We need a bench dip coater for university and company labs that grow thin films on glass. They dip a slide in one solution, draw it out slowly, move to the next and repeat for hours, and doing it by hand gives uneven films. I want five slides dipped together, each in its own beaker, with eight rows of beakers to work through from a touchscreen. We'd make about 50 a year, each to order for a single lab, so it has to go together without special tooling and be easy to open for repair.

Slides are the standard 75 x 25 mm, 1 to 2.5 mm thick, 100 g for all five. Beakers are 100 mL low form, 50 mm across and 70 mm high. With 100 mL in them, at least 45 mm of each slide must get wet. Dipping and drawing run at 1 to 200 mm/min without visible bands in the film; moving between rows runs at 500 to 5,000 mm/min. If the power fails, the slides must stay at the height they were. No grease in the beakers, please, and drips of solution are normal. The machine has to fit within 1,050 x 600 mm of bench and 600 mm of height, with the controls allowed to stand beside it, and the lot should stay under 25 kg. It runs on 230 V and draws 100 W at most. Students will use it, so fingers mustn't get caught or crushed, and a stop button must cut all motion until someone resets it.

We have what any lab equipment builder has: machining, sheet metal, welding, plastics work, printing and electronics assembly in house or nearby, plus outside firms for castings, mouldings, coatings and catalogue parts.

## Design

**Stroke and travel from the glassware**

100 mL in a 47 mm bore stands 58 mm deep. If the slide stops 3.5 mm above the beaker's floor, 54 mm gets wet. The slides travel with their lower edges 12 mm above the rims and go 65 mm into the beakers, so the lift needs 77 mm. Rows 85 mm apart leave 30 mm between the 55 mm rims for fingers. Eight rows make 7 x 85 = 595 mm of indexing.

The samples weigh little. The design loads are the lift stalling against something, the carriage at the end of its travel, and belt tension.

**Moving the slides, not the beakers**

A fixed dipper over a moving rack keeps the lift simple. But the beaker field is 650 mm long, and shifting it by 595 mm takes 1,245 mm of bench, where 1,050 is allowed. It also carries 40 x 0.142 = 5.7 kg of glass and liquid, which sloshes. So the beakers stand still and a 3.6 kg carriage moves above them. The gantry comes to 917 mm over its belt drive.

**A frame that bolts together**

The frame takes 7.4 m of bar. Steel tube, 30 x 30 x 2, weighs about 13 kg at that length; slotted 30 x 30 aluminium profile weighs about 5.5 kg. The steel frame would break the 25 kg limit. The slots also take brackets, sensors and cables without further holes. M8 screws sit with their heads in the slots and are tightened through 6.5 mm key holes once the frame is square.

**Two rails close to the lift**

Rails on the outer frame members would lie 460 mm apart. Two inner beams bring them to 170 mm, so the 10 mm saddle is only 215 mm across and the clamp bar passes beneath the beams. Each rail carries about 18 N of carriage. A plain 16 mm shaft held at its ends would sag 0.23 mm over 740 mm. Supported SBR16 rails on the beams sag about 0.09 mm, from 18 x 740³ / (48 x 70,000 x 24,000). The rail's screws are 30 mm apart and miss the beam's central slot, so five milled pads join each rail to its beam.

**Indexing by belt**

A 16 mm screw would weigh some 1.3 kg over 800 mm. A T5 belt weighs 40 g. On 24 teeth it moves 120 mm a turn, so 5,000 mm/min is 42 rpm. Ramps of 0.2 m/s² take 3.6 x 0.2 = 0.7 N. The rest is drag from wipers and conduit, for which 30 N is set aside. The 0.9 N m motor holds 0.9 / 0.0191 = 47 N, and gives at most 45 N in motion. Two runs at 30 N load its shaft with 60 N, 16 mm from its face.

**A slow lift that holds itself**

At 1 mm/min the same belt would move one sixteenth-step, 37.5 µm, every 2.25 s, and would drop the slides in a power cut. A Tr12x2 screw moves 0.625 µm a microstep and turns at 0.5 to 100 rpm. At about 28% efficiency it cannot be driven back by the load.

The lift needs about 15 N. The driver is set to 0.35 A of the motor's 2 A, which gives 0.16 N m and 0.16 x 2π x 0.28 / 0.002 = 140 N. That is ample, and it limits the squeeze on a finger. Two 608 bearings carry the screw. Two 12 mm rods, 116 mm apart, guide the lift on ball bushings. A 10 N sideways push at the ends of the rods, 232 mm below the saddle, bends them by about 0.1 mm.

Screw and rods hang above the middle beakers, so each ends in a 28 mm drip cup.

**Holding five slides alike**

One 16 mm square bar carries all five clamps, so they share one speed. Each stainless clamp has a 3 mm slit, grips 10 mm of glass and is tightened by a nylon-tipped thumb screw. A second thumb screw enters a notch in the stem, which squares the clamp and lets it come off for cleaning.

**Fingers, stops and limits**

At its highest, the lift passes at least 25 mm below the beams and end rails. Polypropylene hoods cover both belt wheels, and white plates stand across their open sides, with belt windows 6 mm high. The hoods' lower legs must end outside the frame, 8 mm from the plates, which would leave a gap beside the belt. So the upper legs and the cheeks run on above the end rails, to 1 mm from the plates. Rubber buffers end the indexing travel and clips on the rods end the lift's, after slot sensors have tripped.

The stop button latches and opens a relay and a MOSFET in series, which cuts both drives until they are reset on the touchscreen.

**Cables and the control box**

A 16 mm conduit follows the carriage and rolls in a tray behind the rear beam. The tray lies level with the beams' undersides. That leaves height for a radius of up to 63 mm, and the loop rolls at 56 mm. Where the tray's floor climbs over the right end rail, the loop tightens to about 48 mm. That is under ten times the 5 mm motor lead inside, so lead and conduit must be types made to flex at this radius. Motors and sensors meet in a junction box at the left. Two link cables run from there to the control box, with 8 and 7 pins so they can't be swapped. The box stands loose, away from drips.

**Processes for 50 a year**

No piece needs a mould or die. Profile and slot strips are sawn. Saddle, bridge, crosshead and pads are milled from 6061; bridge and crosshead each hold the bores for screw and rods in one piece. The tray and the case's sheets are laser-cut 5052, folded where needed. Beaker plate and covers are routed from polypropylene sheet, and the hoods are bent hot and welded to their cheeks. Polypropylene bends more than acrylic, but the beakers stand on the rack's floor and the plate only keeps them in place. Only the junction cover and two trims are printed, in PA12. Rails, screw, bushings, motors, supply, PLC and touch panel are bought.

**Assembly and service**

The lower frame and rack come first, then the gantry with pads and rails. The carriage is built on the bench and lowered onto its blocks. Belt, clamp bar and covers follow.

The control box opens by four screws from above, over fuses, plugs and terminals. The junction box's tub comes down 45 mm to reach its plugs. To change the belt, the hoods and two clamps come off.

**Check against the brief**

- Five slides, eight rows: met, with forty 52 mm holes for the 50 mm beakers.
- Slides to 2.5 mm: met, slit 3 mm. 100 g: met, 1 N where the lift has 140 N for about 15 N.
- Wetted length, 45 mm: met, 54 mm. The slide ends 3.5 mm above the glass, or 1.5 mm if the lift overruns to its clips, so homing must be set with care.
- Lift and indexing speeds: met by calculation, at 100 and 42 rpm.
- Dipping for hours: not shown. The motors' heat inside the closed guard has to be worked out and measured.
- No bands in the film: to be tested, also with the exhaust drawing air past the wet slides.
- Slides hold height without power: met, by the screw, whose 28% efficiency is below the 50% at which a load could start to turn it.
- No grease in beakers: to be tested. Screw and rods have cups. The guide blocks also run above beakers, but their 24 mm wipers stand over rail bases 40 mm wide, which catch the grease and must be wiped clean.
- Drips: met for neutral, water-based solutions, missed for others. Plate, spacers and covers are polypropylene, since alcohol and acetone can craze acrylic. But acids and alkalis attack the aluminium below, which must be coated to suit the solutions, acetone attacks the PVC slot strips, which need another plastic, and nothing is rated for flammable vapour. The finger guard needs a duct to the lab's exhaust and a flow switch that cuts all current inside it; the flow has to be worked out, and the guard's clear plastic tested in acetone vapour.
- Size: met, 917 x 520 x 533 mm, control box beside it. That leaves the guard 133 mm in width, 80 mm in depth and 67 mm in height.
- Mass under 25 kg: missed with the finger guard, and to be weighed. The design mass is 20 kg, but the pieces with forty empty beakers are estimated at 22.5 kg. At the full size allowed, the guard's 2.6 m² of 2 mm plastic add about 6.3 kg, making 28.8 kg. May it be carried separately?
- 230 V: met, by the bought 230 V to 24 V supply.
- 100 W: 3.55 A at 24 V is 85 W, about 97 W at the mains; to be measured.
- Stop until reset: to be tested, with the finished board and PLC program.
- Fingers: missed in several places. Under the beams and end rails the 25 mm gap holds. Below the lift, the clamps come down to the rims and the bushings to their clips, and only the force limit of 150 N protects a finger. Above it, the sensor flag rises to 18 mm below the saddle. Between rows, the slides pass 12 mm above the rims. The carriage stops 15 mm from the white plates, and its guide rods 4 mm from the end rails, pushing with up to 45 N. A clear guard must enclose the machine, within the size allowed, and opening it must cut both drives until they are reset.
- Easy to open for repair: met. Four screws open the control box and two nuts the junction box.
- 50 a year without special tooling: met; not costed.

Neither axis has an encoder, so lost steps show only at the next homing. A stop frees the carriage, so at every reset the PLC homes the lift and then the carriage.

Not yet in the model below:

- Holding up release: guard, exhaust, coating and acetone-proof slot strips against drips, and the buyer's answer on mass.

design.py (build123d, millimetres) builds the pieces and their assembly, and ends with product, the parts list, where each made piece names the folder of its shop programs. Its other words: bodies: what moves as one, the first standing still; joins: how the copies of a body hold; joints: a tree, each at 0 in the pose drawn; stops: copies that meet at the end of a range; couples: gears, screws, belts and cables; cables: drawn only; order: each copy with the way it comes from, and how far; show: about six seconds of the product at work; carries: the load of its use; yearly: how many are made in a year; spec: the ratings, loads, sizes and flows of such a product; drives: what moves each axis; tools: tool points with their payload; unit: two parts of one bought reducer or screw. Part 1 of 4:

FILE: design.py
"""Multi-position gantry dip coater: five slides, eight stations, two stepper axes and a touchscreen control box."""

import math

from build123d import *


UP, DOWN, RIGHT, LEFT, BACK, FRONT = (0, 0, 1), (0, 0, -1), (1, 0, 0), (-1, 0, 0), (0, 1, 0), (0, -1, 0)
SIDES = (-1, 1)
ON_BASE = (Align.CENTER, Align.CENTER, Align.MIN)
UNDER = (Align.CENTER, Align.CENTER, Align.MAX)
PITCH = {3: 0.5, 4: 0.7, 5: 0.8, 6: 1.0, 8: 1.25}
TAP_DRILL = {3: 2.5, 4: 3.3, 5: 4.2, 6: 5.0, 8: 6.8}
CLEAR = {3: 3.4, 4: 4.5, 5: 5.5, 6: 6.6}
SUNK_HEAD = {3: (6.72, 2), 5: (11.2, 3)}  # ISO 10642: head and key
CLINCH = {3: (4.2, 6.3, 1.5), 4: (5.4, 7.9, 2)}  # self-clinching nuts: hole, body and its height
LEAD_IN = 0.5
FINGER = 25  # the least gap that doesn't crush a finger, ISO 13854
SHEET, BEND_R = 1.5, 1.5

# Frame of 30 x 30 profile, slot 8
PROFILE, PROFILE_R = 30, 2
SLOT_W, SLOT_LIP, SLOT_INSIDE, SLOT_DEEP = 8.2, 1.6, 16.5, 9.5
WEB, CORNER_VOID, CORNER_WALL = 1.4, 4.2, 1.3
CORE_D, CORE_THREAD, KEY_HOLE = TAP_DRILL[8], 24, 6.5
FRAME_L, FRAME_W, FRAME_BOTTOM, FRAME_TOP = 800, 490, 46, 361
HALF = PROFILE / 2
POST_X, POST_Y = FRAME_L / 2 - HALF, FRAME_W / 2 - HALF
LOW_Z, TOP_Z = FRAME_BOTTOM + HALF, FRAME_TOP - HALF
LONG_L, SIDE_L, POST_L = FRAME_L - 2 * PROFILE, FRAME_W - 2 * PROFILE, FRAME_TOP - PROFILE - FRAME_BOTTOM
STRIP_W, STRIP_PROUD, STRIP_GAP = 9.5, 0.6, 1
STRIP_LEG, STRIP_BARB, STRIP_GRIP = 0.7, 0.25, 0.08
CAP_T = 3
CAP_PEG, CAP_BARBS, CAP_SEAT = (6.2, 8), (7.08, 4), (7, 10)
FOOT_D, FOOT_HEX, FOOT_STUD = 60, (22, 27), 57  # the M8 x 30 stud ends under the key holes of the post
SLOT_NUT, SLOT_BALL, SLOT_BALL_X = (12, 14, 4), 3, 4.3

# Rack
STATIONS, HOLDERS, GRID, RACK_X = 8, 5, 85, 25
STATION_X = [RACK_X + GRID * (k - (STATIONS - 1) / 2) for k in range(STATIONS)]
HOLDER_Y = [GRID * (k - (HOLDERS - 1) / 2) for k in range(HOLDERS)]
BEAKER_D, BEAKER_H, BEAKER_WALL, BEAKER_HOLE = 50, 70, 1.5, 52  # 100 mL low form, ISO 3819
FLOOR_Z, FLOOR_T, FLOOR_LAP = FRAME_BOTTOM + PROFILE, 2, 9
TONGUE_L, TONGUE_Y = 144, POST_Y + 13
TONGUE_HOLES = [(RACK_X + i * 45, j * POST_Y) for j in SIDES for i in SIDES]
PLATE_W, PLATE_T = 424, 4
SPACER_D, SPACER_L, SPACER_THREAD = 12, 48, 12
SPACERS = [(x, j * 2 * GRID) for x in (-362, RACK_X - 2 * GRID, RACK_X + GRID, 362) for j in SIDES]
PLATE_Z = FLOOR_Z + FLOOR_T + SPACER_L

# X guides: SBR16 supported rails and SBR16UU blocks
RAIL_Y, SHAFT_D, RAIL_BASE, RAIL_AXIS, RAIL_HOLES = 85, 16, (40, 5), 25, 30
BLOCK, BLOCK_H, BLOCK_TOP, BLOCK_HOLES, BLOCK_THREAD = 45, 33, 20, (30, 32), 12
PAD_L, PAD_T, PAD_PITCH, PAD_MIDDLE, PAD_SINK = 45, 8, 160, 15, SUNK_HEAD[5][0]  # the rails' bases are ordered drilled to this pitch
PAD_TONGUE, PAD_FENCE, RAIL_HOLE = (13, 8, 1.5), (3, 2), 6  # the holes let a pad lie 0.5 off its pitch
PAD_X = [PAD_MIDDLE + k * PAD_PITCH for k in range(-2, 3)]
RAIL_Z = FRAME_TOP + PAD_T
SADDLE_Z = RAIL_Z + RAIL_AXIS + BLOCK_TOP

# Stepper motor, NEMA 23
MOTOR, MOTOR_L, MOTOR_FLANGE, MOTOR_CAPS, MOTOR_PILOT, MOTOR_HOLES = 57, 56, 5, (9, 12), (38.1, 1.6), 47.14
MOTOR_SHAFT, MOTOR_SHAFT_L, FLAT, FLAT_L, MOTOR_PLUG = 8, 21, 0.5, 15, (16, 6, 8)
PILOT_D, MOTOR_EAR_HOLE = 38.2, 5
MOTOR_SPOTS = [(i * MOTOR_HOLES / 2, j * MOTOR_HOLES / 2) for i in SIDES for j in SIDES]

# Carriage
HOLDER_X, OVERRUN = 25, 4.5
CARRIAGE_X = STATION_X[3] - HOLDER_X
TRAVEL = (STATIONS - 1) * GRID / 2 + OVERRUN
SPINE, WINGS, SADDLE_T, SADDLE_R = (70, 2 * RAIL_Y + BLOCK), (150, 92), 10, (4, 8)
SADDLE_TOP = SADDLE_Z + SADDLE_T
BLOCK_SPOTS = [(i * BLOCK_HOLES[0] / 2, s * RAIL_Y + j * BLOCK_HOLES[1] / 2) for s in SIDES for i in SIDES for j in SIDES]
BLOCK_SINK = (9.5, 5.2)
THRUST, THRUST_SEAT, THRUST_LIP = (8, 22, 7), 5, 19  # two 608 bearings
WAVE, WAVE_FREE = (17.5, 21.8, 1), 2  # a wave spring keeps their outer rings on the saddle, so that the housing always seats on the bridge
ROD_X, ROD_D, ROD_L, ROD_SEAT, ROD_PASS, ROD_THREAD = 58, 12, 250, 8, 12.2, 15
RODS = [(s * ROD_X, 0) for s in SIDES]
BRIDGE_T, BRIDGE_R = 12, (23, 12)
HOUSING_D, HOUSING_H, HOUSING_FLANGE, HOUSING_R, HOUSING_BORE, HOUSING_THREAD = 45, 41, 8, 5, 26, 10
HOUSING_SPIGOT = (THRUST[1] - 0.04, THRUST_SEAT + BRIDGE_T - 2 * THRUST[2] - WAVE[2])
HOUSING_LIP, PILOT_DEEP, WINDOW_D = 2, 2, 6
HOUSING_SPOTS = [(17.5 * math.cos(a), 17.5 * math.sin(a)) for a in map(math.radians, range(45, 360, 90))]
HOUSING_Z = SADDLE_TOP + BRIDGE_T
MOTOR_Z = HOUSING_Z + HOUSING_H
THRUST_Z = SADDLE_TOP - THRUST_SEAT
COUPLING, COUPLING_Z, COUPLING_SCREWS = (20, 25), HOUSING_Z + 7, (6, 19)
CABLE_HOLE = (0, 38, 10)

# X drive: T5 belt, 24 teeth
PULLEY_X, PULLEY_D, PULLEY_TEETH, PULLEY_FLANGE, PULLEY_W = 425, 37.4, 24, (42, 1.5), 14
PULLEY_ROOT, PULLEY_GAP, PULLEY_SCREW_L = PULLEY_D / 2 - 1.3, 1, 12
BELT_Y, BELT_W, BELT_T, BELT_PITCH = -30, 10, 1, 5
PULLEY_Z = SADDLE_TOP - PULLEY_D / 2
GRIP, GRIP_HOLES, GRIP_GROOVE = (24, 28, 5), 20, (10.5, 0.8)
GRIP_X = (WINGS[0] - GRIP[0]) / 2
GRIP_SPOTS = [(i * GRIP_X, BELT_Y + j * GRIP_HOLES / 2) for i in SIDES for j in SIDES]
TOOTH_GAP = (14, 3, 1.3)  # for T5 teeth, 2.65 wide at the root and 1.2 high
TOOTH_X = [i * (WINGS[0] / 2 - BELT_PITCH * k) for i in SIDES for k in range(5)]
ANGLE_FOOT, ANGLE_T, MOTOR_ANGLE, IDLER_ANGLE = 40, 8, 80, 60
BELT_REACH = ANGLE_T + PULLEY_GAP + PULLEY_W / 2  # the whole belt lies over the motor's shaft: 60 N at 16, where 75 N at 20 are allowed
MOTOR_Y, IDLER_Y = BELT_Y + BELT_REACH, -2
ANGLES = [(-1, MOTOR_Y), (1, IDLER_Y)]  # the end of the frame, and the back of its bracket
ANGLE_IN, ANGLE_OUT, MOTOR_OUT, NOTCH_R = PULLEY_X - LONG_L / 2, 21, 39, 6
AXIS_H = PULLEY_Z - FRAME_TOP
BUFFER, EDGE_HOLES, EDGE_THREAD = (10, 15, 10), (56, 32), 9  # buffer above, guard screw below
GUARD_T, GUARD_R, GUARD_LAP, GUARD_WINDOW = 3, 3, 4, (14 + IDLER_Y - MOTOR_Y, 6)
ANGLE_EDGE = PULLEY_X - TRAVEL - WINGS[0] / 2 - BUFFER[1] - GUARD_T
ANGLE_BOLT_X, ANGLE_BOLT_Y, HOOD_BOLT_X, HOOD_BOLT_Y = PULLEY_X - POST_X, (15, 33), (-10, 10), 24
IDLER_BEARING, IDLER_SEAT, IDLER_LIP = (8, 16, 5), 15.99, 14.4  # two 688 bearings, pressed against a middle lip
AXLE_COLLAR, AXLE_NECK, AXLE_END, AXLE_SHANK, AXLE_PLAIN = (14, 11), 10.4, 3, (6, 18), 6
AXLE_SEAT = IDLER_Y - ANGLE_T - BELT_Y - PULLEY_W / 2
AXLE_SLOT, JACK_RELIEF = (11.2, 6.2), 14
SMALL_CLIP, LARGE_CLIP = (6, 12, 0.7), (9, 18.5, 1.1)  # DIN 6799
COVER_T, COVER_X, COVER_H, COVER_DEEP, MOTOR_HOOD, IDLER_HOOD = 3, (-22, 28), 78, 43, 34.5, 57
COVER_LIP, COVER_STEP = ANGLE_EDGE + COVER_X[0] - 1, COVER_T + 1  # above the side rail, the covers run on to 1 from the nip guards

# Z drive and lift
STROKE, Z_OVERRUN = 77, 2  # 12 down to the beakers' rims and 65 into them; the clips stop it 2 past each end
SCREW_D, SCREW_LEAD, SCREW_L = 12, 2, 280  # a finger's gap stays free between nut and cup
SCREW_END_D, SCREW_FLAT_L, LOCK_PITCH = 6, 10, 1  # the coupling's seat passes through the lock nut, whose M8x1 thread is 6.92 inside
SCREW_TOP = MOTOR_Z - MOTOR_SHAFT_L - 1
SCREW_BOTTOM = SCREW_TOP - SCREW_L
NUT_BODY, NUT_FLANGE = (18, 16), (32, 5)
NUT_SPOTS = [(12.5 * math.cos(a), 12.5 * math.sin(a)) for a in map(math.radians, range(45, 360, 90))]
BUSH_D, BUSH_L, BUSH_FLANGE, BUSH_SINK = 21, 30, (32, 42, 6), (7.5, 4.1)  # LMK12UU
BUSH_SPOTS = [(16 * math.cos(a), 16 * math.sin(a)) for a in map(math.radians, range(45, 360, 90))]
BUSH_TOP = FRAME_TOP - PROFILE - FINGER - Z_OVERRUN  # at the end stations the bushings rise under the side rails
BUSH_Z = BUSH_TOP - BUSH_FLANGE[2]
CROSS, CROSS_R, CROSS_GROOVE, CROSS_END_T = (152, 36, 16), 4, (16.1, 8), 8
CROSS_STEP_X = ROD_X - BUSH_FLANGE[0] / 2 - 0.5
CROSS_Z = BUSH_Z - CROSS_END_T
CROSS_TOP = CROSS_Z + CROSS[2]
ROD_TOP = SADDLE_TOP + ROD_SEAT
CLIP_Z = (BUSH_TOP + Z_OVERRUN, BUSH_TOP - BUSH_L - STROKE - Z_OVERRUN - LARGE_CLIP[2])
BAR, BAR_L, BAR_BOLT_Y, BAR_SCREW_H = 16, 370, 11, 4.5
BAR_Z = CROSS_Z + CROSS_GROOVE[1] - BAR
CLAMP_D, CLAMP_L, CLAMP_NOSE, CLAMP_SCREW_H, CLAMP_Z = 12, 26, (8, 3.5), 6.5, FLOOR_Z + 149
STEM_D, STEM_L, STEM_IN, STEM_HOLE = 6, 58, 13, 6.1
STEM_Z = CLAMP_Z + CLAMP_L - STEM_IN
STEM_SCREW_H = BAR_Z + BAR_SCREW_H - STEM_Z
NOTCH, NOTCH_H = (4, 1), 8
CLAMP_LOCK_H = CLAMP_L - STEM_IN + NOTCH_H
SLIDE, SLIT = (1, 25, 75), (3, 10)  # microscope slide, ISO 8037
THUMB = (3, 8, 12, 2.5)
CUP_D, CUP_H, CUP_WALL, CUP_THREAD = 28, 10, 2, 9
CUPS = [(0, 0, SCREW_BOTTOM), *[(x, y, ROD_TOP - ROD_L) for x, y in RODS]]

# Sensors, their brackets and the cable ways
SENSOR_BASE, SENSOR_FORK, SENSOR_SLOT, SENSOR_HOLES = (26, 13.4, 3), (6.4, 15.5), (5, 7), 19
SENSOR_PLUG = (9, 4, 6)
MAST, MAST_Y, MAST_THREAD, Z_SENSOR_X = (20, 8, 122), 38, 8, -22
MAST_BACK = MAST_Y + MAST[1]
MAST_BOLTS = [(Z_SENSOR_X + s * 5.5, MAST_Y + MAST[1] / 2) for s in SIDES]
VANE_REACH, VANE_H, VANE_BOLT_H = 15.5, 22, 16
FLAG_T, FLAG_W, FLAG_FOOT, FLAG_TAB, FLAG_BOLT = 2.5, 30, 18.5, (29.5, 10), (-13, 7)
HOME_DROP = 20  # the tab's upper edge cuts this beam with the lift at home
Z_SENSOR_DROP = (HOME_DROP, HOME_DROP + FLAG_TAB[1] + STROKE + Z_OVERRUN / 2)  # its lower edge cuts the other halfway through the overrun
X_SENSOR_X = [Z_SENSOR_X + s * (TRAVEL - 2 + MAST[0] / 2) for s in SIDES]  # they trip 2 before the buffers, and are set along their slot
FLAG_H = SADDLE_Z - HOME_DROP - CROSS_TOP
HOSE_D, HOSE_Y, HOSE_Z, LOOP_X, LOOP_R = 16, 130, SADDLE_TOP + 42, 196, 56
GLAND_D, GLAND_HOLE, GLAND_L, GLAND_BORE = 20, 20.3, 26, 13
ARM_T, ARM_X, ARM_FOOT, ARM_Y, ARM_R = 3, 15, 27, (62, SPINE[1] / 2), 17
ARM_BOLTS = [(ARM_X - 17, y) for y in (79, 91)]
TRAY_W, TRAY_H, TRAY_T, CORNER_CUT = 40, 18, 1, 7
TRAY_Z, TRAY_X, TRAY_BOLT_Y = FRAME_TOP - PROFILE, (-368, 255), 11  # it lies as low as the beams, to give the conduit's loop its height
RAMP_W, RAMP_X = TRAY_W - 2 * (TRAY_T + BEND_R), (265, 365)
TRAY_HOLE_X, TRAY_SCREW_X, GROMMET = -354, -337, (16, 20, 13, 2)
TRAY_SCREWS = [(TRAY_SCREW_X, s * TRAY_BOLT_Y) for s in SIDES]
ANCHOR_X, ANCHOR_W, ANCHOR_FOOT, ANCHOR_H, ANCHOR_BOLT = -30, 32, 30, 19, (-22, 10)
SOCKET_Y, SOCKET_DROP, SOCKET_PITCH, SOCKET_HOLE = HOSE_Y, 22, 28, 16.2  # GX16
SOCKET_PLATE, SOCKET_FLANGE, SOCKET_BOLTS = (94, 44), 72, 44
SOCKET_X, SOCKET_Z = -FRAME_L / 2 - SHEET, FRAME_TOP - PROFILE - SOCKET_DROP
PLUG_L = 38
MOTOR_LEAD_D, SENSOR_LEAD_D = 5, 2.5

# Junction box behind the sockets, measured from the corner of their bracket
TUB_W, TUB_WALL, TUB_EAR, TUB_BOSS, TUB_PILOT = 72, 2, (12, 11, 3), (7, 5), (2.3, 5.5)
TUB_STUD, TUB_STUDS = (3, 8), [(28, s * (TUB_W / 2 + 5)) for s in SIDES]
JUNCTION, JUNCTION_X, JUNCTION_HOLES = (44, 62, 1.6), 46, (35, 53)
JUNCTION_SPOTS = [(i * JUNCTION_HOLES[0] / 2, j * JUNCTION_HOLES[1] / 2) for i in SIDES for j in SIDES]
JUNCTION_Z = TUB_WALL + TUB_BOSS[1] - SOCKET_PLATE[1]
JUNCTION_PLUGS = {"motors": (-15, -10), "signals": (-15, 12.5), "X motor": (-3, -16), "Z motor": (-3, 0),
                  "X home": (7, -17), "X limit": (16, -15), "Z home": (7, -5.5), "Z limit": (7, 6)}
TUB_DROP = 45  # the tub is let down so far to reach its plugs
PIGTAIL_LOOP, PIGTAIL_RISE = (20, 22.5, 9.5), 13  # middle and radius of the turn that each socket's pigtail makes
SLACK_X, SLACK_R, SLACK_ANGLE, SLACK_BENDS = -95, 22, 65, 5  # the leads of Z wind along the tray
X_MOTOR_BIGHT, X_HOME_BIGHT, X_LIMIT_BIGHT = (328, 17), (311, 9), (-290, 125, 9)  # where each lead turns back, and its radius

# Control box
CASE_W, CASE_H, CASE_D, CASE_CHAMFER, CASE_FEET = 280, 126, 220, 8, (16, 6)
CASE_AT, CASE_TURN = (-606, -172, 0), -10  # it stands loose on the bench, left of the frame
CASE_MID = CASE_FEET[1] + CASE_H / 2
CASE_FLANGE, CASE_LAP, CASE_KNEE = 28, 14, CASE_CHAMFER + SHEET / 2 * math.tan(math.pi / 8)
CASE_END, END_NOTCH, END_RELIEF = (16, 102), (10, 24), (1.5, 4)
SEAM_IN, FLOOR_SCREW_Y = CASE_FLANGE - CASE_LAP / 2, 40
LID_SEAM, JOGGLE, JOGGLE_ANGLE = 32, 3, 20  # each side steps down to the ledge that the lid lies on
JOGGLE_IN = LID_SEAM - JOGGLE / math.tan(math.radians(JOGGLE_ANGLE))
LID_T, LID_PLAY, LID_HOLE, LID_SCREW_Y, LEDGE, LEDGE_R = 2, (1, 0.5), 4.1, 86, 7, 3  # the countersinks leave a third of the lid
LID_SCREW_IN, LEDGE_EAR, LEDGE_GAP = LID_SEAM + LEDGE, LID_SEAM + 2 * LEDGE, 2 * (LID_SCREW_Y - LEDGE)
LID_SPOTS, FLOOR_SPOTS = ([(i * (CASE_W / 2 - x), j * y) for i in SIDES for j in SIDES] for x, y in ((LID_SCREW_IN, LID_SCREW_Y), (SEAM_IN, FLOOR_SCREW_Y)))
CORNER_SEAM, CORNER_SEAM_IN = (0.6, 0.3), 16  # where the corners of the bezels end on the sides; engraved
PORT_IN, PORT_H = 9, 44
PORTS = [(i * (CASE_W / 2 - PORT_IN), j * PORT_H) for i in SIDES for j in SIDES]
BEZEL_T, BEZEL_WINDOW, BEZEL_EDGE = 10, (248, 110), 1
BEZEL_R = 3  # corners of the window
BEZEL_SINK = (8, 6)
TRIM, TRIM_SEAT, TRIM_PLAY = (12, 106, 5), 1, 0.2
TRIM_X, TRIM_R = CASE_W / 2 - 8, 2.5
CASE_SIDE_L = CASE_D - 2 * (BEZEL_T + SHEET)
CASE_SHEET = (CASE_W - 2 * (CASE_FLANGE - CASE_LAP), CASE_SIDE_L - 0.2)
CHASSIS_Z = CASE_FEET[1] + SHEET
DECK_Z = CHASSIS_Z + SHEET
LID_Z = CASE_FEET[1] + CASE_H - JOGGLE
REAR_Y = CASE_D - BEZEL_T
PANEL, PANEL_AT, PANEL_BODY, PANEL_HOLES, SCREEN = (132, 86, 5), (-44, 1), (114, 76, 28), (124, 66), (95, 54, -3)
BUTTON_AT, BUTTON_D, BUTTON_HOLE = (100, -31), 19, 19.2
INLET_AT, INLET_BODY, INLET_HOLES = (98, 18), (27, 47, 26), 40  # IEC 60320 C14, clear of a driver on the terminals of the supply
CASE_SOCKETS = [(-45, 20), (-17, 20)]
EARTH_AT, FLOOR_EARTHS, TOP_EARTH, STUD = (48, 40), [(-5, 62), (20, -67)], (12, 40), (4, 10)
FRONT_EARTH = (CASE_W / 2 - 12, 0)  # behind the bezel
VENT, VENT_PITCH = (40, 4), 9
REAR_VENTS = [(-112 + k * VENT_PITCH, 20) for k in range(6)]
FLOOR_VENTS = [(30 + k * VENT_PITCH, -75) for k in range(7)]
SUPPLY, SUPPLY_AT, SUPPLY_HOLES = (97, 129, 30), (62, 8), 78
DRIVER, DRIVER_AT, DRIVER_HOLES = (86, 21, 55), [(-68, 44), (-68, 72)], 78
PLC, PLC_AT, DIN_RAIL, DIN_HOLES = (60, 80, 56), (-78, -18), (35, 27, 7.5, 64), 44
BOARD, BOARD_AT, BOARD_HOLES, BOARD_HOLE, STANDOFF = (52, 92, 1.6), (-16, -18), (43, 83), 3.2, (4.2, 8)
SUPPLY_SPOTS = [(SUPPLY_AT[0], SUPPLY_AT[1] + s * SUPPLY_HOLES / 2) for s in SIDES]
DRIVER_SPOTS = [(x + s * DRIVER_HOLES / 2, y) for x, y in DRIVER_AT for s in SIDES]
DIN_SPOTS = [(PLC_AT[0] + s * DIN_HOLES / 2, PLC_AT[1]) for s in SIDES]
BOARD_SPOTS = [(i * BOARD_HOLES[0] / 2, j * BOARD_HOLES[1] / 2) for i in SIDES for j in SIDES]
STANDOFF_SPOTS = [(BOARD_AT[0] + x, BOARD_AT[1] + y) for x, y in BOARD_SPOTS]
PANEL_SPOTS = [(i * PANEL_HOLES[0] / 2, j * PANEL_HOLES[1] / 2) for i in SIDES for j in SIDES]
INLET_SPOTS = [(INLET_AT[0] + s * INLET_HOLES / 2, INLET_AT[1]) for s in SIDES]
BOARD_Z = CHASSIS_Z + STANDOFF[1]
BOARD_PLUGS = {"supply": (17, 29), "drivers": (-14, 29), "sensors": (0, 40), "button": (17, -28), "panel": (0, -40), "PLC": (-20, -18)}

# Lengths of slot strip
STRIP_L = {
    "top": FRAME_L, "long": LONG_L - 2 * STRIP_GAP, "side": SIDE_L - 2 * STRIP_GAP, "post": POST_L,
    "inner": POST_L - PROFILE - 2 * STRIP_GAP, "short": PAD_PITCH - PAD_L - 2 * STRIP_GAP,
    "end": LONG_L / 2 + PAD_X[0] - PAD_L / 2 - 2 * STRIP_GAP,
    "left": (LONG_L - TONGUE_L) / 2 + RACK_X - 2 * STRIP_GAP, "right": (LONG_L - TONGUE_L) / 2 - RACK_X - 2 * STRIP_GAP}


def at(x, y, z, axis=UP, across=None):
    """A place whose z runs along axis and whose x runs along across."""
    return Location(Plane((x, y, z), x_dir=across or (BACK if axis[0] else RIGHT), z_dir=axis))


def holes(places, d, depth=None):
    """Plain holes, from each place down its z; through, if no depth is given."""
    with Locations(*places):
        if depth:
            Cylinder(d / 2, depth, align=UNDER, mode=Mode.SUBTRACT)
        else:
            Hole(d / 2)


def tapped(places, size, depth):
    """Blind threads, with the core hole three pitches deeper."""
    holes(places, size, depth)
    holes(places, TAP_DRILL[size], depth + 3 * PITCH[size])


def lead_in(places, d):
    with Locations(*places):
        Cone(d / 2, d / 2 + LEAD_IN, LEAD_IN, align=UNDER, mode=Mode.SUBTRACT)


def on(spots, z, axis=UP):
    return [at(x, y, z, axis) for x, y in spots]


def outline(points, plane=Plane.XY):
    with BuildSketch(plane) as face:
        with BuildLine():
            Polyline(*points, close=True)
        make_face()
    return face.sketch


def turned(points):
    """Revolves a half section of (radius, z) about z."""
    revolve(outline(points, Plane.XZ), Axis.Z)


def folded(points, plane, t=SHEET, r=BEND_R):
    """The edge of a bent sheet: its middle line through points, with inside radius r."""
    with BuildSketch(plane) as edge:
        with BuildLine():
            FilletPolyline(*points, radius=r + t / 2)
        trace(line_width=t)
    return edge.sketch


# ---------------------------------------------------------------- frame

def profile_section():
    core, web = HALF - SLOT_DEEP, WEB / math.sqrt(2)
    half = [(SLOT_W / 2, HALF), (SLOT_W / 2, HALF - SLOT_LIP), (SLOT_INSIDE / 2, HALF - SLOT_LIP), (SLOT_INSIDE / 2, SLOT_INSIDE / 2 + web), (core - web, core)]
    with BuildSketch() as section:
        RectangleRounded(PROFILE, PROFILE, PROFILE_R)
        with PolarLocations(0, 4):
            Polygon(*half[::-1], *[(-x, y) for x, y in half], align=None, mode=Mode.SUBTRACT)
        with GridLocations(*[PROFILE - 2 * CORNER_WALL - CORNER_VOID] * 2, 2, 2):
            RectangleRounded(CORNER_VOID, CORNER_VOID, 0.8, mode=Mode.SUBTRACT)
        Circle(CORE_D / 2, mode=Mode.SUBTRACT)
    return section.sketch


KEY_HOLES = {  # (along the bar, side that the key comes from)
    "top": [(s * POST_X, side) for s in SIDES for side in (RIGHT, BACK)],
    "top side": [(s * RAIL_Y, RIGHT) for s in SIDES],
    "post": [(HALF - POST_L / 2, side) for side in (RIGHT, BACK)]}


def frame_bar(length, key_holes=(), threaded=True):
    """Its core is tapped at both ends for the frame screws, or reamed for the end caps."""
    ends = [at(0, 0, s * length / 2, (0, 0, s)) for s in SIDES]
    with BuildPart() as bar:
        extrude(profile_section(), length / 2, both=True)
        if threaded:
            holes(ends, 8, CORE_THREAD)
        else:
            holes(ends, *CAP_SEAT)
        for z, side in key_holes:
            holes([at(0, 0, z, side)], KEY_HOLE)
    return bar.part


def make_top_rail():
    return frame_bar(FRAME_L, KEY_HOLES["top"], threaded=False)


def make_long_rail():
    return frame_bar(LONG_L)


def make_top_side_rail():
    return frame_bar(SIDE_L, KEY_HOLES["top side"])


def make_low_side_rail():
    return frame_bar(SIDE_L)


def make_post():
    return frame_bar(POST_L, KEY_HOLES["post"])


def strip_section():
    """A cap with two barbed legs that press on the lips of the slot and catch behind them."""
    out, tip = SLOT_W / 2 + STRIP_GRIP, -SLOT_LIP - 2.4
    half = [(STRIP_W / 2, STRIP_PROUD), (STRIP_W / 2, 0), (out, 0), (out, -SLOT_LIP), (out + STRIP_BARB, -SLOT_LIP - 0.1), (out - 0.2, tip), (out - STRIP_LEG, tip), (out - STRIP_LEG, 0)]
    return outline(half[::-1] + [(-x, y) for x, y in half])


def slot_strip(kind):
    with BuildPart() as strip:
        extrude(strip_section(), STRIP_L[kind] / 2, both=True)
    return strip.part


def make_top_strip():
    return slot_strip("top")


def make_long_strip():
    return slot_strip("long")


def make_side_strip():
    return slot_strip("side")


def make_post_strip():
    return slot_strip("post")


def make_inner_strip():
    return slot_strip("inner")


def make_short_strip():
    return slot_strip("short")


def make_end_strip():
    return slot_strip("end")


def make_left_strip():
    return slot_strip("left")


def make_right_strip():
    return slot_strip("right")


def make_end_cap():
    (peg, peg_l), (barb, count) = CAP_PEG, CAP_BARBS
    barbs = [(r, -peg_l * k / count - drop) for k in range(count) for r, drop in ((peg / 2, 0.4), (barb / 2, 0.4), (barb / 2, 1))]  # drawn as squeezed in the core
    with BuildPart() as cap:
        with BuildSketch():
            RectangleRounded(PROFILE, PROFILE, PROFILE_R)
        extrude(amount=CAP_T)
        chamfer(cap.edges().group_by(Axis.Z)[-1], 0.8)
        turned([(0, 0), (peg / 2, 0), *barbs, (peg / 2, -peg_l), (0, -peg_l)])
    return cap.part


def make_levelling_foot():
    low, high = FOOT_HEX
    with BuildPart() as foot:
        turned([(0, 0), (FOOT_D / 2, 0), (FOOT_D / 2, 8), (FOOT_D / 2 - 3, 11), (11, 18), (9, low), (0, low)])
        turned([(0, low), (4, low), (4, FOOT_STUD - 0.6), (3.4, FOOT_STUD), (0, FOOT_STUD)])
        with BuildSketch(Plane.XY.offset(low)):
            RegularPolygon(6.5, 6, major_radius=False)
        extrude(amount=high - low)
    return foot.part


def make_slot_nut(size):
    """Its shoulders, at z = 0, bear behind the lips of the slot, which runs along x; a sprung ball on the slot's floor keeps it where it is put."""
    (length, width, height), r = SLOT_NUT, SLOT_BALL / 2
    with BuildPart() as nut:
        Box(length, width, height, align=UNDER)
        Box(length, SLOT_W - 0.4, SLOT_LIP - 0.3, align=ON_BASE)
        with Locations((SLOT_BALL_X, 0, -height)):
            Cone(r / 3, r, SLOT_DEEP - SLOT_LIP - height, align=UNDER)  # the ball in its sleeve
        Hole(size / 2)
    return nut.part


# ---------------------------------------------------------------- rack

def make_rack_floor():
    x, y = LONG_L / 2 + FLOOR_LAP, SIDE_L / 2 + FLOOR_LAP
    with BuildPart() as floor:
        with BuildSketch():
            Rectangle(2 * x, 2 * y)
            with GridLocations(2 * x, 2 * y, 2, 2):
                Rectangle(2 * FLOOR_LAP + 2, 2 * FLOOR_LAP + 2, mode=Mode.SUBTRACT)  # round the posts
            with Locations((RACK_X, 0)):
                RectangleRounded(TONGUE_L, 2 * TONGUE_Y, 3)
        extrude(amount=FLOOR_T)
        holes(TONGUE_HOLES, CLEAR[5])
        holes(SPACERS, CLEAR[4])
    return floor.part


def make_beaker_plate():
    with BuildPart() as plate:
        with BuildSketch():
            RectangleRounded(FRAME_L, PLATE_W, 3)
            with Locations((RACK_X, 0)), GridLocations(GRID, GRID, STATIONS, HOLDERS):
                Circle(BEAKER_HOLE / 2, mode=Mode.SUBTRACT)
        extrude(amount=PLATE_T)
        holes(SPACERS, CLEAR[4])
    return plate.part


def make_rack_spacer():
    r = SPACER_D / 2
    with BuildPart() as spacer:
        turned([(0, 0), (r - LEAD_IN, 0), (r, LEAD_IN), (r, SPACER_L - LEAD_IN), (r - LEAD_IN, SPACER_L), (0, SPACER_L)])
        tapped([at(0, 0, 0, DOWN), at(0, 0, SPACER_L)], 4, SPACER_THREAD)
    return spacer.part


def make_beaker():
    r, t = BEAKER_D / 2, BEAKER_WALL
    with BuildPart() as beaker:
        turned([(0, 0), (r - 3, 0), (r, 3), (r, BEAKER_H - 5), (r + 2.5, BEAKER_H), (r + 2.5 - t, BEAKER_H), (r - t, BEAKER_H - 5), (r - t, 3.6), (r - 3.6, t), (0, t)])
    return beaker.part


# ---------------------------------------------------------------- X guides and drive

def make_rail_pad():
    """Its tongue lies in the beam's slot, on both sides of the nut, and the rail's base is pushed against its fence."""
    with BuildPart() as pad:
        Box(PAD_L, RAIL_BASE[0], PAD_T, align=ON_BASE)
        with Locations((0, RAIL_BASE[0] / 2)):
            Box(PAD_L, PAD_FENCE[0], PAD_T + PAD_FENCE[1], align=(Align.CENTER, Align.MIN, Align.MIN))
        with GridLocations(PAD_L - PAD_TONGUE[0], 0, 2, 1):
            Box(*PAD_TONGUE, align=UNDER)
        with Locations((0, 0, PAD_T)):
            CounterSinkHole(CLEAR[5] / 2, PAD_SINK / 2, counter_sink_angle=90)
        holes([(0, s * RAIL_HOLES / 2) for s in SIDES], 5)
    return pad.part


def make_guide_rail():
    w, t = RAIL_BASE[0] / 2, RAIL_BASE[1]
    half = [(w, 0), (w, t), (9.25, t), (4, RAIL_AXIS - 9), (4, RAIL_AXIS - 5)]
    with BuildPart() as rail:
        extrude(outline(half + [(-y, z) for y, z in half[::-1]], Plane.YZ), FRAME_L / 2, both=True)
        with Locations(at(0, 0, RAIL_AXIS, RIGHT)):
            Cylinder(SHAFT_D / 2, FRAME_L)
        holes([(x, s * RAIL_HOLES / 2) for x in PAD_X for s in SIDES], RAIL_HOLE)
    return rail.part


def make_guide_block():
    bottom = BLOCK_TOP - BLOCK_H
    with BuildPart() as block:
        with Locations((0, 0, bottom)):
            Box(BLOCK, BLOCK, BLOCK_H, align=ON_BASE)
        holes([at(0, 0, 0, RIGHT)], SHAFT_D + 0.04)
        holes([at(s * BLOCK / 2, 0, 0, (s, 0, 0)) for s in SIDES], 24, 2)  # wipers
        extrude(outline([(-5, -4), (5, -4), (5, -7), (10, bottom), (-10, bottom), (-5, -7)], Plane.YZ), BLOCK, both=True, mode=Mode.SUBTRACT)
        holes([at(0, -BLOCK / 2, 0, FRONT)], 5, 6)  # preload screw
        holes([at(x, y - RAIL_Y, BLOCK_TOP) for x, y in BLOCK_SPOTS[4:]], 5, BLOCK_THREAD)
    return block.part


def motor_section(notched=True):
    with BuildSketch() as section:
        RectangleRounded(MOTOR, MOTOR, 4)
        if notched:
            with GridLocations(MOTOR, MOTOR, 2, 2):
                RectangleRounded(19, 19, 4.5, mode=Mode.SUBTRACT)
    return section.sketch


def make_motor_front():
    with BuildPart() as cap:
        extrude(motor_section(False), -MOTOR_FLANGE)
        extrude(motor_section(), -MOTOR_CAPS[0])
        Cylinder(MOTOR_PILOT[0] / 2, MOTOR_PILOT[1], align=ON_BASE)
        holes(MOTOR_SPOTS, MOTOR_EAR_HOLE)
        Hole(MOTOR_SHAFT / 2 + 0.02)
    return cap.part


def make_motor_stator():
    with BuildPart() as stack:
        extrude(motor_section().moved(Location((0, 0, -MOTOR_CAPS[0]))), sum(MOTOR_CAPS) - MOTOR_L)
        Hole(17.7)
    return stack.part


def make_motor_rear():
    inside = MOTOR_CAPS[1] - MOTOR_L
    with BuildPart() as cap:
        extrude(motor_section().moved(Location((0, 0, inside))), -MOTOR_CAPS[1])
        chamfer(cap.edges().group_by(Axis.Z)[0], 0.8)
        holes([(0, 0, inside)], MOTOR_SHAFT + 0.04, 9)
        with Locations((0, (MOTOR + MOTOR_PLUG[1]) / 2, inside - MOTOR_CAPS[1] / 2)):
            Box(*MOTOR_PLUG)  # keyed socket
    return cap.part


def shaft_flat(d, top, length):
    with Locations((0, d - FLAT, top)):
        Box(d, d, length, align=UNDER, mode=Mode.SUBTRACT)


def make_motor_rotor():
    r, front, rear = MOTOR_SHAFT / 2, -MOTOR_CAPS[0] - 0.05, MOTOR_CAPS[1] - MOTOR_L + 0.05
    with BuildPart() as rotor:
        turned([(0, rear - 8), (r, rear - 8), (r, rear), (6, rear), (6, rear + 2), (17.5, rear + 2), (17.5, front - 2), (6, front - 2), (6, front), (r, front),
                (r, MOTOR_SHAFT_L - LEAD_IN), (r - LEAD_IN, MOTOR_SHAFT_L), (0, MOTOR_SHAFT_L)])
        shaft_flat(MOTOR_SHAFT, MOTOR_SHAFT_L, FLAT_L)
    return rotor.part


def on_pulley(r, way):
    return at(r * way[0], r * way[1], PULLEY_W / 2, way)


def make_pulley():
    """It has no hub: its two set screws lie under the belt, one of them on the shaft's flat."""
    (rim, rim_t), root = PULLEY_FLANGE, PULLEY_ROOT - PULLEY_D / 2
    with BuildPart() as pulley:
        with Locations((0, 0, 0), (0, 0, PULLEY_W - rim_t)):
            Cylinder(rim / 2, rim_t, align=ON_BASE)
        with BuildSketch():
            Circle(PULLEY_D / 2)
            with PolarLocations(PULLEY_D / 2, PULLEY_TEETH):
                Polygon((0.2, -1.5), (0.2, 1.5), (root, 0.8), (root, -0.8), align=None, mode=Mode.SUBTRACT)
        extrude(amount=PULLEY_W)
        Hole(MOTOR_SHAFT / 2 + 0.01)
        holes([on_pulley(PULLEY_D / 2, way) for way in (BACK, LEFT)], 4, PULLEY_D / 2)
    return pulley.part


def make_belt():
    with BuildPart() as belt:  # really toothed, and open between the two clamps that hold its ends; drawn as its closed back
        with BuildSketch(Plane.XZ):
            SlotCenterToCenter(2 * PULLEY_X, PULLEY_D + 2 * BELT_T)
            SlotCenterToCenter(2 * PULLEY_X, PULLEY_D, mode=Mode.SUBTRACT)
        extrude(amount=BELT_W / 2, both=True)
    return belt.part


def drive_angle(height, outer, inward):
    """An angle on a side rail: the wheel's axis at x = 0, the middle of the machine toward inward."""
    with BuildPart() as angle:
        section = outline([(0, 0), (ANGLE_FOOT, 0), (ANGLE_FOOT, ANGLE_T), (ANGLE_T, ANGLE_T), (ANGLE_T, height), (0, height)], Plane.YZ.offset(inward * ANGLE_IN))
        extrude(section, ANGLE_IN + outer, dir=(-inward, 0, 0))
        with BuildSketch(Plane.XZ):
            with Locations((inward * (ANGLE_EDGE + height), ANGLE_T + height)):
                RectangleRounded(2 * height, 2 * height, NOTCH_R)  # room for the saddle
        extrude(amount=-ANGLE_T, mode=Mode.SUBTRACT)
        holes([(inward * ANGLE_BOLT_X, y) for y in ANGLE_BOLT_Y], CLEAR[5])
        holes([(x, HOOD_BOLT_Y) for x in HOOD_BOLT_X], 3)
        tapped([at(inward * ANGLE_EDGE, ANGLE_T / 2, z, (inward, 0, 0)) for z in EDGE_HOLES], 4, EDGE_THREAD)
    return angle.part


def make_motor_bracket():
    with BuildPart() as bracket:
        add(drive_angle(MOTOR_ANGLE, MOTOR_OUT, -1))
        with Locations((ANGLE_OUT, ANGLE_T, 0)):
            Box(MOTOR_OUT, ANGLE_FOOT, ANGLE_T, align=Align.MIN, mode=Mode.SUBTRACT)  # room for the cover
        holes([at(0, 0, AXIS_H, FRONT)], PILOT_D)  # NEMA 23 face
        lead_in([at(0, 0, AXIS_H, FRONT)], PILOT_D)
        holes([at(x, 0, AXIS_H + z, FRONT) for x, z in MOTOR_SPOTS], 4)
    return bracket.part


def make_idler_bracket():
    jack = at(ANGLE_EDGE, ANGLE_T / 2, AXIS_H, RIGHT)
    with BuildPart() as bracket:
        add(drive_angle(IDLER_ANGLE, ANGLE_OUT, 1))
        with BuildSketch(Plane.XZ), Locations((0, AXIS_H)):
            SlotOverall(*AXLE_SLOT)
        extrude(amount=-ANGLE_T, mode=Mode.SUBTRACT)
        holes([jack], 4, ANGLE_EDGE)
        holes([jack], CLEAR[4], JACK_RELIEF)
    return bracket.part


def make_idler_wheel():
    (rim, rim_t), seats = PULLEY_FLANGE, [at(0, 0, 0, DOWN), at(0, 0, PULLEY_W)]
    with BuildPart() as wheel:
        turned([(0, 0), (rim / 2, 0), (rim / 2, rim_t), (PULLEY_D / 2, rim_t), (PULLEY_D / 2, PULLEY_W - rim_t), (rim / 2, PULLEY_W - rim_t), (rim / 2, PULLEY_W), (0, PULLEY_W)])
        Hole(IDLER_LIP / 2)
        holes(seats, IDLER_SEAT, IDLER_BEARING[2])
        lead_in(seats, IDLER_SEAT)
    return wheel.part


def clip_groove(clip, z):
    """DIN 6799 groove, from z upward."""
    d, outside, t = clip
    revolve(outline([(d / 2, z), (outside, z), (outside, z + t + 0.05), (d / 2, z + t + 0.05)], Plane.XZ), Axis.Z, mode=Mode.SUBTRACT)


def make_idler_axle():
    (collar, collar_l), (shank, shank_l), r = AXLE_COLLAR, AXLE_SHANK, IDLER_BEARING[0] / 2
    groove = AXLE_SEAT + PULLEY_W
    end = groove + AXLE_END
    with BuildPart() as axle:
        turned([(0, -shank_l), (shank / 2 - 0.7, -shank_l), (shank / 2, 0.7 - shank_l), (shank / 2, 0), (collar / 2, 0), (collar / 2, collar_l), (AXLE_NECK / 2, collar_l),
                (AXLE_NECK / 2, AXLE_SEAT), (r, AXLE_SEAT), (r, end - LEAD_IN), (r - LEAD_IN, end), (0, end)])
        clip_groove(SMALL_CLIP, groove)
    return axle.part


def make_buffer():
    d, h, stud = BUFFER
    with BuildPart() as buffer:
        turned([(0, -stud), (2, -stud), (2, 0), (d / 2, 0), (d / 2, h - 1), (d / 2 - 1, h), (0, h)])
    return buffer.part


HOOD_BOLT = {"motor": MOTOR_HOOD - COVER_DEEP + HOOD_BOLT_Y, "idler": COVER_DEEP - HOOD_BOLT_Y}


def hood(width, bolt_y):
    """A strip bent round the wheel, open toward -x; its lower leg is screwed under the bracket."""
    low, high, end = -COVER_T / 2, COVER_H - 1.5 * COVER_T, COVER_X[1] - COVER_T / 2
    with BuildPart() as strip:
        extrude(folded([(COVER_X[0], low), (end, low), (end, high), (COVER_X[0] - COVER_LIP, high)], Plane.XZ, COVER_T, COVER_T), width, dir=BACK)
        holes([(x, bolt_y) for x in HOOD_BOLT_X], CLEAR[3], COVER_T)
    return strip.part


def make_motor_hood():
    return hood(MOTOR_HOOD, HOOD_BOLT["motor"])


def make_idler_hood():
    return hood(IDLER_HOOD, HOOD_BOLT["idler"])


def make_cover_cheek():
    with BuildPart() as cheek:
        with BuildSketch() as face:
            with Locations((sum(COVER_X) / 2, 0)):
                Rectangle(COVER_X[1] - COVER_X[0], COVER_H)
            with Locations((COVER_X[0] - COVER_LIP, 0)):
                Rectangle(2 * COVER_LIP, COVER_H - 2 * COVER_STEP, align=(Align.MIN, Align.CENTER))
            fillet(face.vertices().group_by(Axis.X)[-1], 2 * COVER_T)
        extrude(amount=COVER_T)
    return cheek.part


def make_nip_guard():
    """A plate across the open side of each cover, which keeps fingers from where the belt runs onto its wheel."""
    wide, low, high = COVER_DEEP, ANGLE_T + NOTCH_R, COVER_H - COVER_T
    with BuildPart() as guard:
        with BuildSketch():
            with Locations(((wide - GUARD_LAP) / 2, (low + high) / 2)):
                RectangleRounded(wide + GUARD_LAP, high - low, GUARD_R)
            with Locations([((MOTOR_Y + IDLER_Y) / 2 - BELT_Y, AXIS_H + s * PULLEY_D / 2) for s in SIDES]):
                RectangleRounded(*GUARD_WINDOW, 2, mode=Mode.SUBTRACT)
        extrude(amount=GUARD_T)
        holes([(ANGLE_T / 2, z) for z in (*EDGE_HOLES, AXIS_H)], CLEAR[4])
    return guard.part


# ---------------------------------------------------------------- carriage

def saddle_outline():
    with BuildSketch() as face:
        RectangleRounded(*SPINE, SADDLE_R[0])
        RectangleRounded(*WINGS, SADDLE_R[0])
        fillet([v for v in face.vertices() if math.isclose(abs(v.X), SPINE[0] / 2) and math.isclose(abs(v.Y), WINGS[1] / 2)], SADDLE_R[1])
    return face.sketch


def make_saddle():
    centre = [(0, 0, SADDLE_T)]
    with BuildPart() as saddle:
        extrude(saddle_outline(), SADDLE_T)
        holes(centre, THRUST_LIP)
        holes(centre, THRUST[1], THRUST_SEAT)
        lead_in(centre, THRUST[1])
        holes(BLOCK_SPOTS, CLEAR[5])
        holes(on(BLOCK_SPOTS, SADDLE_T), *BLOCK_SINK)
        holes(RODS, ROD_PASS)
        lead_in(on(RODS, 0, DOWN), ROD_PASS)
        holes(HOUSING_SPOTS + MAST_BOLTS, CLEAR[4])
        holes(GRIP_SPOTS + ARM_BOLTS, 4)
        holes([CABLE_HOLE[:2]], CABLE_HOLE[2])
        lead_in([at(*CABLE_HOLE[:2], 0, DOWN), at(*CABLE_HOLE[:2], SADDLE_T)], CABLE_HOLE[2])
        with BuildSketch(Plane.XY.offset(SADDLE_T)), Locations([(x, BELT_Y) for x in TOOTH_X]):
            SlotOverall(*TOOTH_GAP[:2], rotation=90)
        extrude(amount=-TOOTH_GAP[2], mode=Mode.SUBTRACT)
    return saddle.part


def make_belt_clamp():
    with BuildPart() as clamp:
        Box(*GRIP, align=ON_BASE)
        Box(GRIP[0], *GRIP_GROOVE, align=ON_BASE, mode=Mode.SUBTRACT)
        holes([(0, s * GRIP_HOLES / 2) for s in SIDES], CLEAR[4])
    return clamp.part


def bridge_outline():
    middle, end = BRIDGE_R
    lean = math.asin((middle - end) / ROD_X)
    sin, cos = math.sin(lean), math.cos(lean)
    with BuildSketch() as face:
        Circle(middle)
        with PolarLocations(0, 2):
            Polygon((middle * sin, -middle * cos), (ROD_X + end * sin, -end * cos), (ROD_X + end * sin, end * cos), (middle * sin, middle * cos), align=None)
        with PolarLocations(ROD_X, 2):
            Circle(end)
    return face.sketch


def make_rod_bridge():
    seats = on(RODS, 0, DOWN)
    with BuildPart() as bridge:
        extrude(bridge_outline(), BRIDGE_T)
        Hole(THRUST[1] / 2)
        lead_in([at(0, 0, 0, DOWN), at(0, 0, BRIDGE_T)], THRUST[1])
        holes(seats, ROD_D, ROD_SEAT)
        lead_in(seats, ROD_D)
        holes(seats, CLEAR[6])
        holes(HOUSING_SPOTS, CLEAR[4])
    return bridge.part


WINDOW_H = [COUPLING_Z - HOUSING_Z + z for z in COUPLING_SCREWS]


def make_motor_housing():
    spigot, spigot_l = HOUSING_SPIGOT
    top = [(0, 0, HOUSING_H)]
    with BuildPart() as housing:
        turned([(0, -spigot_l), (spigot / 2 - 0.3, -spigot_l), (spigot / 2, 0.3 - spigot_l), (spigot / 2, 0), (HOUSING_D / 2, 0), (HOUSING_D / 2, HOUSING_H), (0, HOUSING_H)])
        with BuildSketch(Plane.XY.offset(HOUSING_H)):
            RectangleRounded(MOTOR, MOTOR, HOUSING_R)
        extrude(amount=-HOUSING_FLANGE)
        Hole(THRUST_LIP / 2)
        holes(top, HOUSING_BORE, HOUSING_H - HOUSING_LIP)
        holes(top, PILOT_D, PILOT_DEEP)  # NEMA 23 face
        lead_in(top, PILOT_D)
        holes(MOTOR_SPOTS, 4)
        tapped(on(HOUSING_SPOTS, 0, DOWN), 4, HOUSING_THREAD)
        holes([at(0, HOUSING_D / 2, z, BACK) for z in WINDOW_H], WINDOW_D, HOUSING_D / 2)  # for the key of the coupling
    return housing.part


def make_wave_spring():
    return make_ring(*WAVE)  # the room that its three waves fill as fitted


COUPLING_BORES = list(zip((SCREW_END_D, MOTOR_SHAFT), COUPLING_SCREWS))  # each shaft, and the height of its set screw


def make_coupling():
    d, length = COUPLING
    with BuildPart() as coupling:
        Cylinder(d / 2, length, align=ON_BASE)
        for k in SIDES:
            with Locations((k * 3, 0, length / 2 + k * 1.2)):
                Box(d, d, 0.6, mode=Mode.SUBTRACT)  # flexing slits
        Hole(SCREW_END_D / 2 + 0.01)
        holes([(0, 0, length)], MOTOR_SHAFT + 0.02, length / 2)
        lead_in([at(0, 0, length)], MOTOR_SHAFT)
        holes([at(0, d / 2, z, BACK) for z in COUPLING_SCREWS], 4, d / 2)
    return coupling.part


def make_lead_screw():
    """Tr12x2, ISO 2904; z = 0 is the bearing shoulder. Its maker machines the end inside the 9.5 core: the journal, M8x1 up to the step that the coupling stops on, and a thinner seat with a flat."""
    r, j, seat, run_in = SCREW_D / 2, THRUST[0] / 2, SCREW_END_D / 2, 0.65 * LOCK_PITCH
    bottom, step, top = (z - THRUST_Z for z in (SCREW_BOTTOM, COUPLING_Z, SCREW_TOP))
    with BuildPart() as screw:
        turned([(0, bottom), (r - LEAD_IN, bottom), (r, bottom + LEAD_IN), (r, 0), (j, 0), (j, step - run_in), (j - run_in, step), (seat, step),
                (seat, top - LEAD_IN), (seat - LEAD_IN, top), (0, top)])
        shaft_flat(SCREW_END_D, top, SCREW_FLAT_L)
        tapped([at(0, 0, bottom, DOWN)], 4, CUP_THREAD)
    return screw.part

def make_lead_nut():
    (body, body_l), (flange, flange_t) = NUT_BODY, NUT_FLANGE
    with BuildPart() as nut:
        turned([(0, -flange_t), (flange / 2, -flange_t), (flange / 2, 0), (body / 2 - 0.02, 0), (body / 2 - 0.02, body_l - LEAD_IN), (body / 2 - LEAD_IN, body_l), (0, body_l)])
        Hole(SCREW_D / 2 + 0.03)
        holes(NUT_SPOTS, CLEAR[3])
    return nut.part


def make_drip_cup():
    """One under the screw and one under each rod, wider than screw, rod and clip, keep grease out of the beakers."""
    r, t = CUP_D / 2, CUP_WALL
    with BuildPart() as cup:
        turned([(CLEAR[4] / 2, -t), (r, -t), (r, CUP_H - t), (r - t, CUP_H - t), (r - t, 0), (CLEAR[4] / 2, 0)])
    return cup.part


def make_guide_rod():
    """Cut from hard-chromed shaft."""
    r = ROD_D / 2
    with BuildPart() as rod:
        turned([(0, -ROD_L), (r - LEAD_IN, -ROD_L), (r, LEAD_IN - ROD_L), (r, -LEAD_IN), (r - LEAD_IN, 0), (0, 0)])
        for z in CLIP_Z:
            clip_groove(LARGE_CLIP, z - ROD_TOP)
        tapped([(0, 0, 0)], 6, ROD_THREAD)
        tapped([at(0, 0, -ROD_L, DOWN)], 4, CUP_THREAD)
    return rod.part


# ---------------------------------------------------------------- lift

def make_bushing():
    square, across, t = BUSH_FLANGE
    with BuildPart() as bush:
        Box(square, square, t, align=ON_BASE)
        Cylinder(across / 2, t, align=ON_BASE, mode=Mode.INTERSECT)
        turned([(0, 0), (BUSH_D / 2 - 0.01, 0), (BUSH_D / 2 - 0.01, t - BUSH_L + LEAD_IN), (BUSH_D / 2 - LEAD_IN, t - BUSH_L), (0, t - BUSH_L)])
        Hole(ROD_D / 2 + 0.02)
        holes(BUSH_SPOTS, CLEAR[4])
        holes(on(BUSH_SPOTS, t), *BUSH_SINK)
    return bush.part


BUSH_BOLTS = [(s * ROD_X + x, y) for s in SIDES for x, y in BUSH_SPOTS]
BAR_BOLTS = [(HOLDER_X, s * BAR_BOLT_Y) for s in SIDES]
FLAG_BOLTS = [(Z_SENSOR_X + FLAG_BOLT[0], s * FLAG_BOLT[1]) for s in SIDES]


def make_crosshead():
    """Its ends are stepped down for the flanges of the bushings, to keep them clear of the side rails."""
    seats = on(RODS, CROSS_END_T)
    with BuildPart() as head:
        with BuildSketch():
            RectangleRounded(*CROSS[:2], CROSS_R)
        extrude(amount=CROSS[2])
        with Locations((0, 0, CROSS_END_T)), PolarLocations(CROSS_STEP_X, 2):
            Box(*CROSS, align=(Align.MIN, Align.CENTER, Align.MIN), mode=Mode.SUBTRACT)
        holes(seats, BUSH_D)
        lead_in(seats, BUSH_D)
        Hole(NUT_BODY[0] / 2)
        lead_in([(0, 0, CROSS[2])], NUT_BODY[0])
        with Locations((HOLDER_X, 0)):
            Box(CROSS_GROOVE[0], CROSS[1], CROSS_GROOVE[1], align=ON_BASE, mode=Mode.SUBTRACT)
        holes(BUSH_BOLTS + BAR_BOLTS, 4)
        holes(NUT_SPOTS + FLAG_BOLTS, 3)
    return head.part


def make_clamp_bar():
    with BuildPart() as bar:
        Box(BAR, BAR_L, BAR, align=ON_BASE)
        holes([(0, y) for y in HOLDER_Y], STEM_HOLE)
        lead_in([at(0, y, 0, DOWN) for y in HOLDER_Y], STEM_HOLE)
        holes([(0, y) for _, y in BAR_BOLTS], CLEAR[4])
        holes([at(BAR / 2, y, BAR_SCREW_H, RIGHT) for y in HOLDER_Y], CLEAR[3], BAR / 2)
    return bar.part


def make_holder_stem():
    """A cross screw fixes its height and direction in the bar. The clamp's upper thumb screw enters the notch, which turns the clamp square and keeps it on when eased."""
    r = STEM_D / 2
    with BuildPart() as stem:
        turned([(0, 0), (r - LEAD_IN, 0), (r, LEAD_IN), (r, STEM_L - LEAD_IN), (r - LEAD_IN, STEM_L), (0, STEM_L)])
        holes([at(r, 0, STEM_SCREW_H, RIGHT)], 3)
        with Locations(at(0, -r, NOTCH_H, FRONT)):
            Box(STEM_D, *NOTCH, align=UNDER, mode=Mode.SUBTRACT)
    return stem.part


def make_sample_clamp():
    """It is pushed onto its stem as far as the floor of its socket. The slide lies against the fixed jaw, on the axis; the lower thumb screw comes through the other."""
    r, (nose, nose_l), top = CLAMP_D / 2, CLAMP_NOSE, [(0, 0, CLAMP_L)]
    with BuildPart() as clamp:
        turned([(0, 0), (nose / 2, 0), (r, nose_l), (r, CLAMP_L - LEAD_IN), (r - LEAD_IN, CLAMP_L), (0, CLAMP_L)])
        with Locations(((SLIT[0] - SLIDE[0]) / 2, 0)):
            Box(SLIT[0], CLAMP_D, SLIT[1], align=ON_BASE, mode=Mode.SUBTRACT)
        holes(top, STEM_HOLE, STEM_IN)
        lead_in(top, STEM_HOLE)
        holes([at(r, 0, CLAMP_SCREW_H, RIGHT), at(0, -r, CLAMP_LOCK_H, FRONT)], THUMB[0], r)
    return clamp.part


def make_thumb_screw():
    size, length, d, h = THUMB
    with BuildPart() as screw:
        turned([(0, -length), (size / 2 - 0.3, -length), (size / 2, 0.3 - length), (size / 2, 0), (d / 2 - 0.3, 0), (d / 2, 0.3), (d / 2, h - 0.3), (d / 2 - 0.3, h), (0, h)])
    return screw.part


def make_slide():
    with BuildPart() as slide:
        Box(*SLIDE, align=UNDER)
    return slide.part


# ---------------------------------------------------------------- sensors and cable ways

def make_slot_sensor():
    with BuildPart() as sensor:
        Box(*SENSOR_BASE, align=ON_BASE)
        Box(SENSOR_FORK[0], SENSOR_BASE[1], SENSOR_FORK[1], align=ON_BASE)
        with Locations((0, 0, SENSOR_SLOT[1])):
            Box(SENSOR_FORK[0], SENSOR_SLOT[0], SENSOR_FORK[1], align=ON_BASE, mode=Mode.SUBTRACT)
        with Locations((0, SENSOR_BASE[1] / 2)):
            Box(*SENSOR_PLUG, align=(Align.CENTER, Align.MIN, Align.MIN))  # keyed socket
        holes([(s * SENSOR_HOLES / 2, 0) for s in SIDES], CLEAR[3])
    return sensor.part


MAST_ENDS = [(x - Z_SENSOR_X, y - MAST_Y) for x, y in MAST_BOLTS]
MAST_HOLES = [(0, -drop + s * SENSOR_HOLES / 2) for drop in Z_SENSOR_DROP for s in SIDES] + [(x, TOP_Z + VANE_BOLT_H - SADDLE_Z) for x, _ in MAST_ENDS]


def make_sensor_mast():
    """Hangs under the saddle, with both Z sensors on its front and the vane of the X sensors on its back."""
    with BuildPart() as mast:
        Box(*MAST, align=(Align.CENTER, Align.MIN, Align.MAX))
        tapped(MAST_ENDS, 4, MAST_THREAD)
        holes([at(x, 0, z, FRONT) for x, z in MAST_HOLES], 3)
    return mast.part


def make_sensor_vane():
    with BuildPart() as vane:
        extrude(folded([(SHEET / 2, VANE_H), (SHEET / 2, 0), (VANE_REACH, 0)], Plane.YZ), MAST[0] / 2, both=True)
        holes([at(x, 0, VANE_BOLT_H, FRONT) for x, _ in MAST_ENDS], CLEAR[3])
    return vane.part


def make_lift_flag():
    with BuildPart() as flag:
        extrude(folded([(-FLAG_FOOT, FLAG_T / 2), (0, FLAG_T / 2), (0, FLAG_H)], Plane.XZ, FLAG_T, FLAG_T), FLAG_W / 2, both=True)
        with Locations((0, 0, FLAG_H)):
            Box(FLAG_T, *FLAG_TAB, align=(Align.CENTER, Align.MIN, Align.MAX))
        holes([(FLAG_BOLT[0], s * FLAG_BOLT[1]) for s in SIDES], CLEAR[3])
    return flag.part


ARM_H, ARM_ROOT = HOSE_Z - SADDLE_TOP, 4 * ARM_T
ARM_HEAD = [(ARM_R, -ARM_R), (ARM_R, ARM_R - CORNER_CUT), (ARM_R - CORNER_CUT, ARM_R), (CORNER_CUT - ARM_R, ARM_R), (-ARM_R, ARM_R - CORNER_CUT)]
ARM_SHAPE = [(y, ARM_ROOT) for y in ARM_Y] + [(HOSE_Y + y, ARM_H + z) for y, z in ARM_HEAD]


def make_hose_arm():
    x = ARM_X - ARM_T / 2
    with BuildPart() as arm:
        extrude(folded([(ARM_X - ARM_FOOT, ARM_T / 2), (x, ARM_T / 2), (x, ARM_ROOT)], Plane.XZ.offset(-ARM_Y[0]), ARM_T, ARM_T), ARM_Y[1] - ARM_Y[0], dir=BACK)
        extrude(outline(ARM_SHAPE, Plane.YZ.offset(ARM_X)), ARM_T, dir=LEFT)
        holes(ARM_BOLTS, CLEAR[4])
        holes([at(ARM_X, HOSE_Y, ARM_H, RIGHT)], GLAND_HOLE)  # M20 gland
    return arm.part


ANCHOR_BOLTS = [(ANCHOR_BOLT[0], s * ANCHOR_BOLT[1]) for s in SIDES]
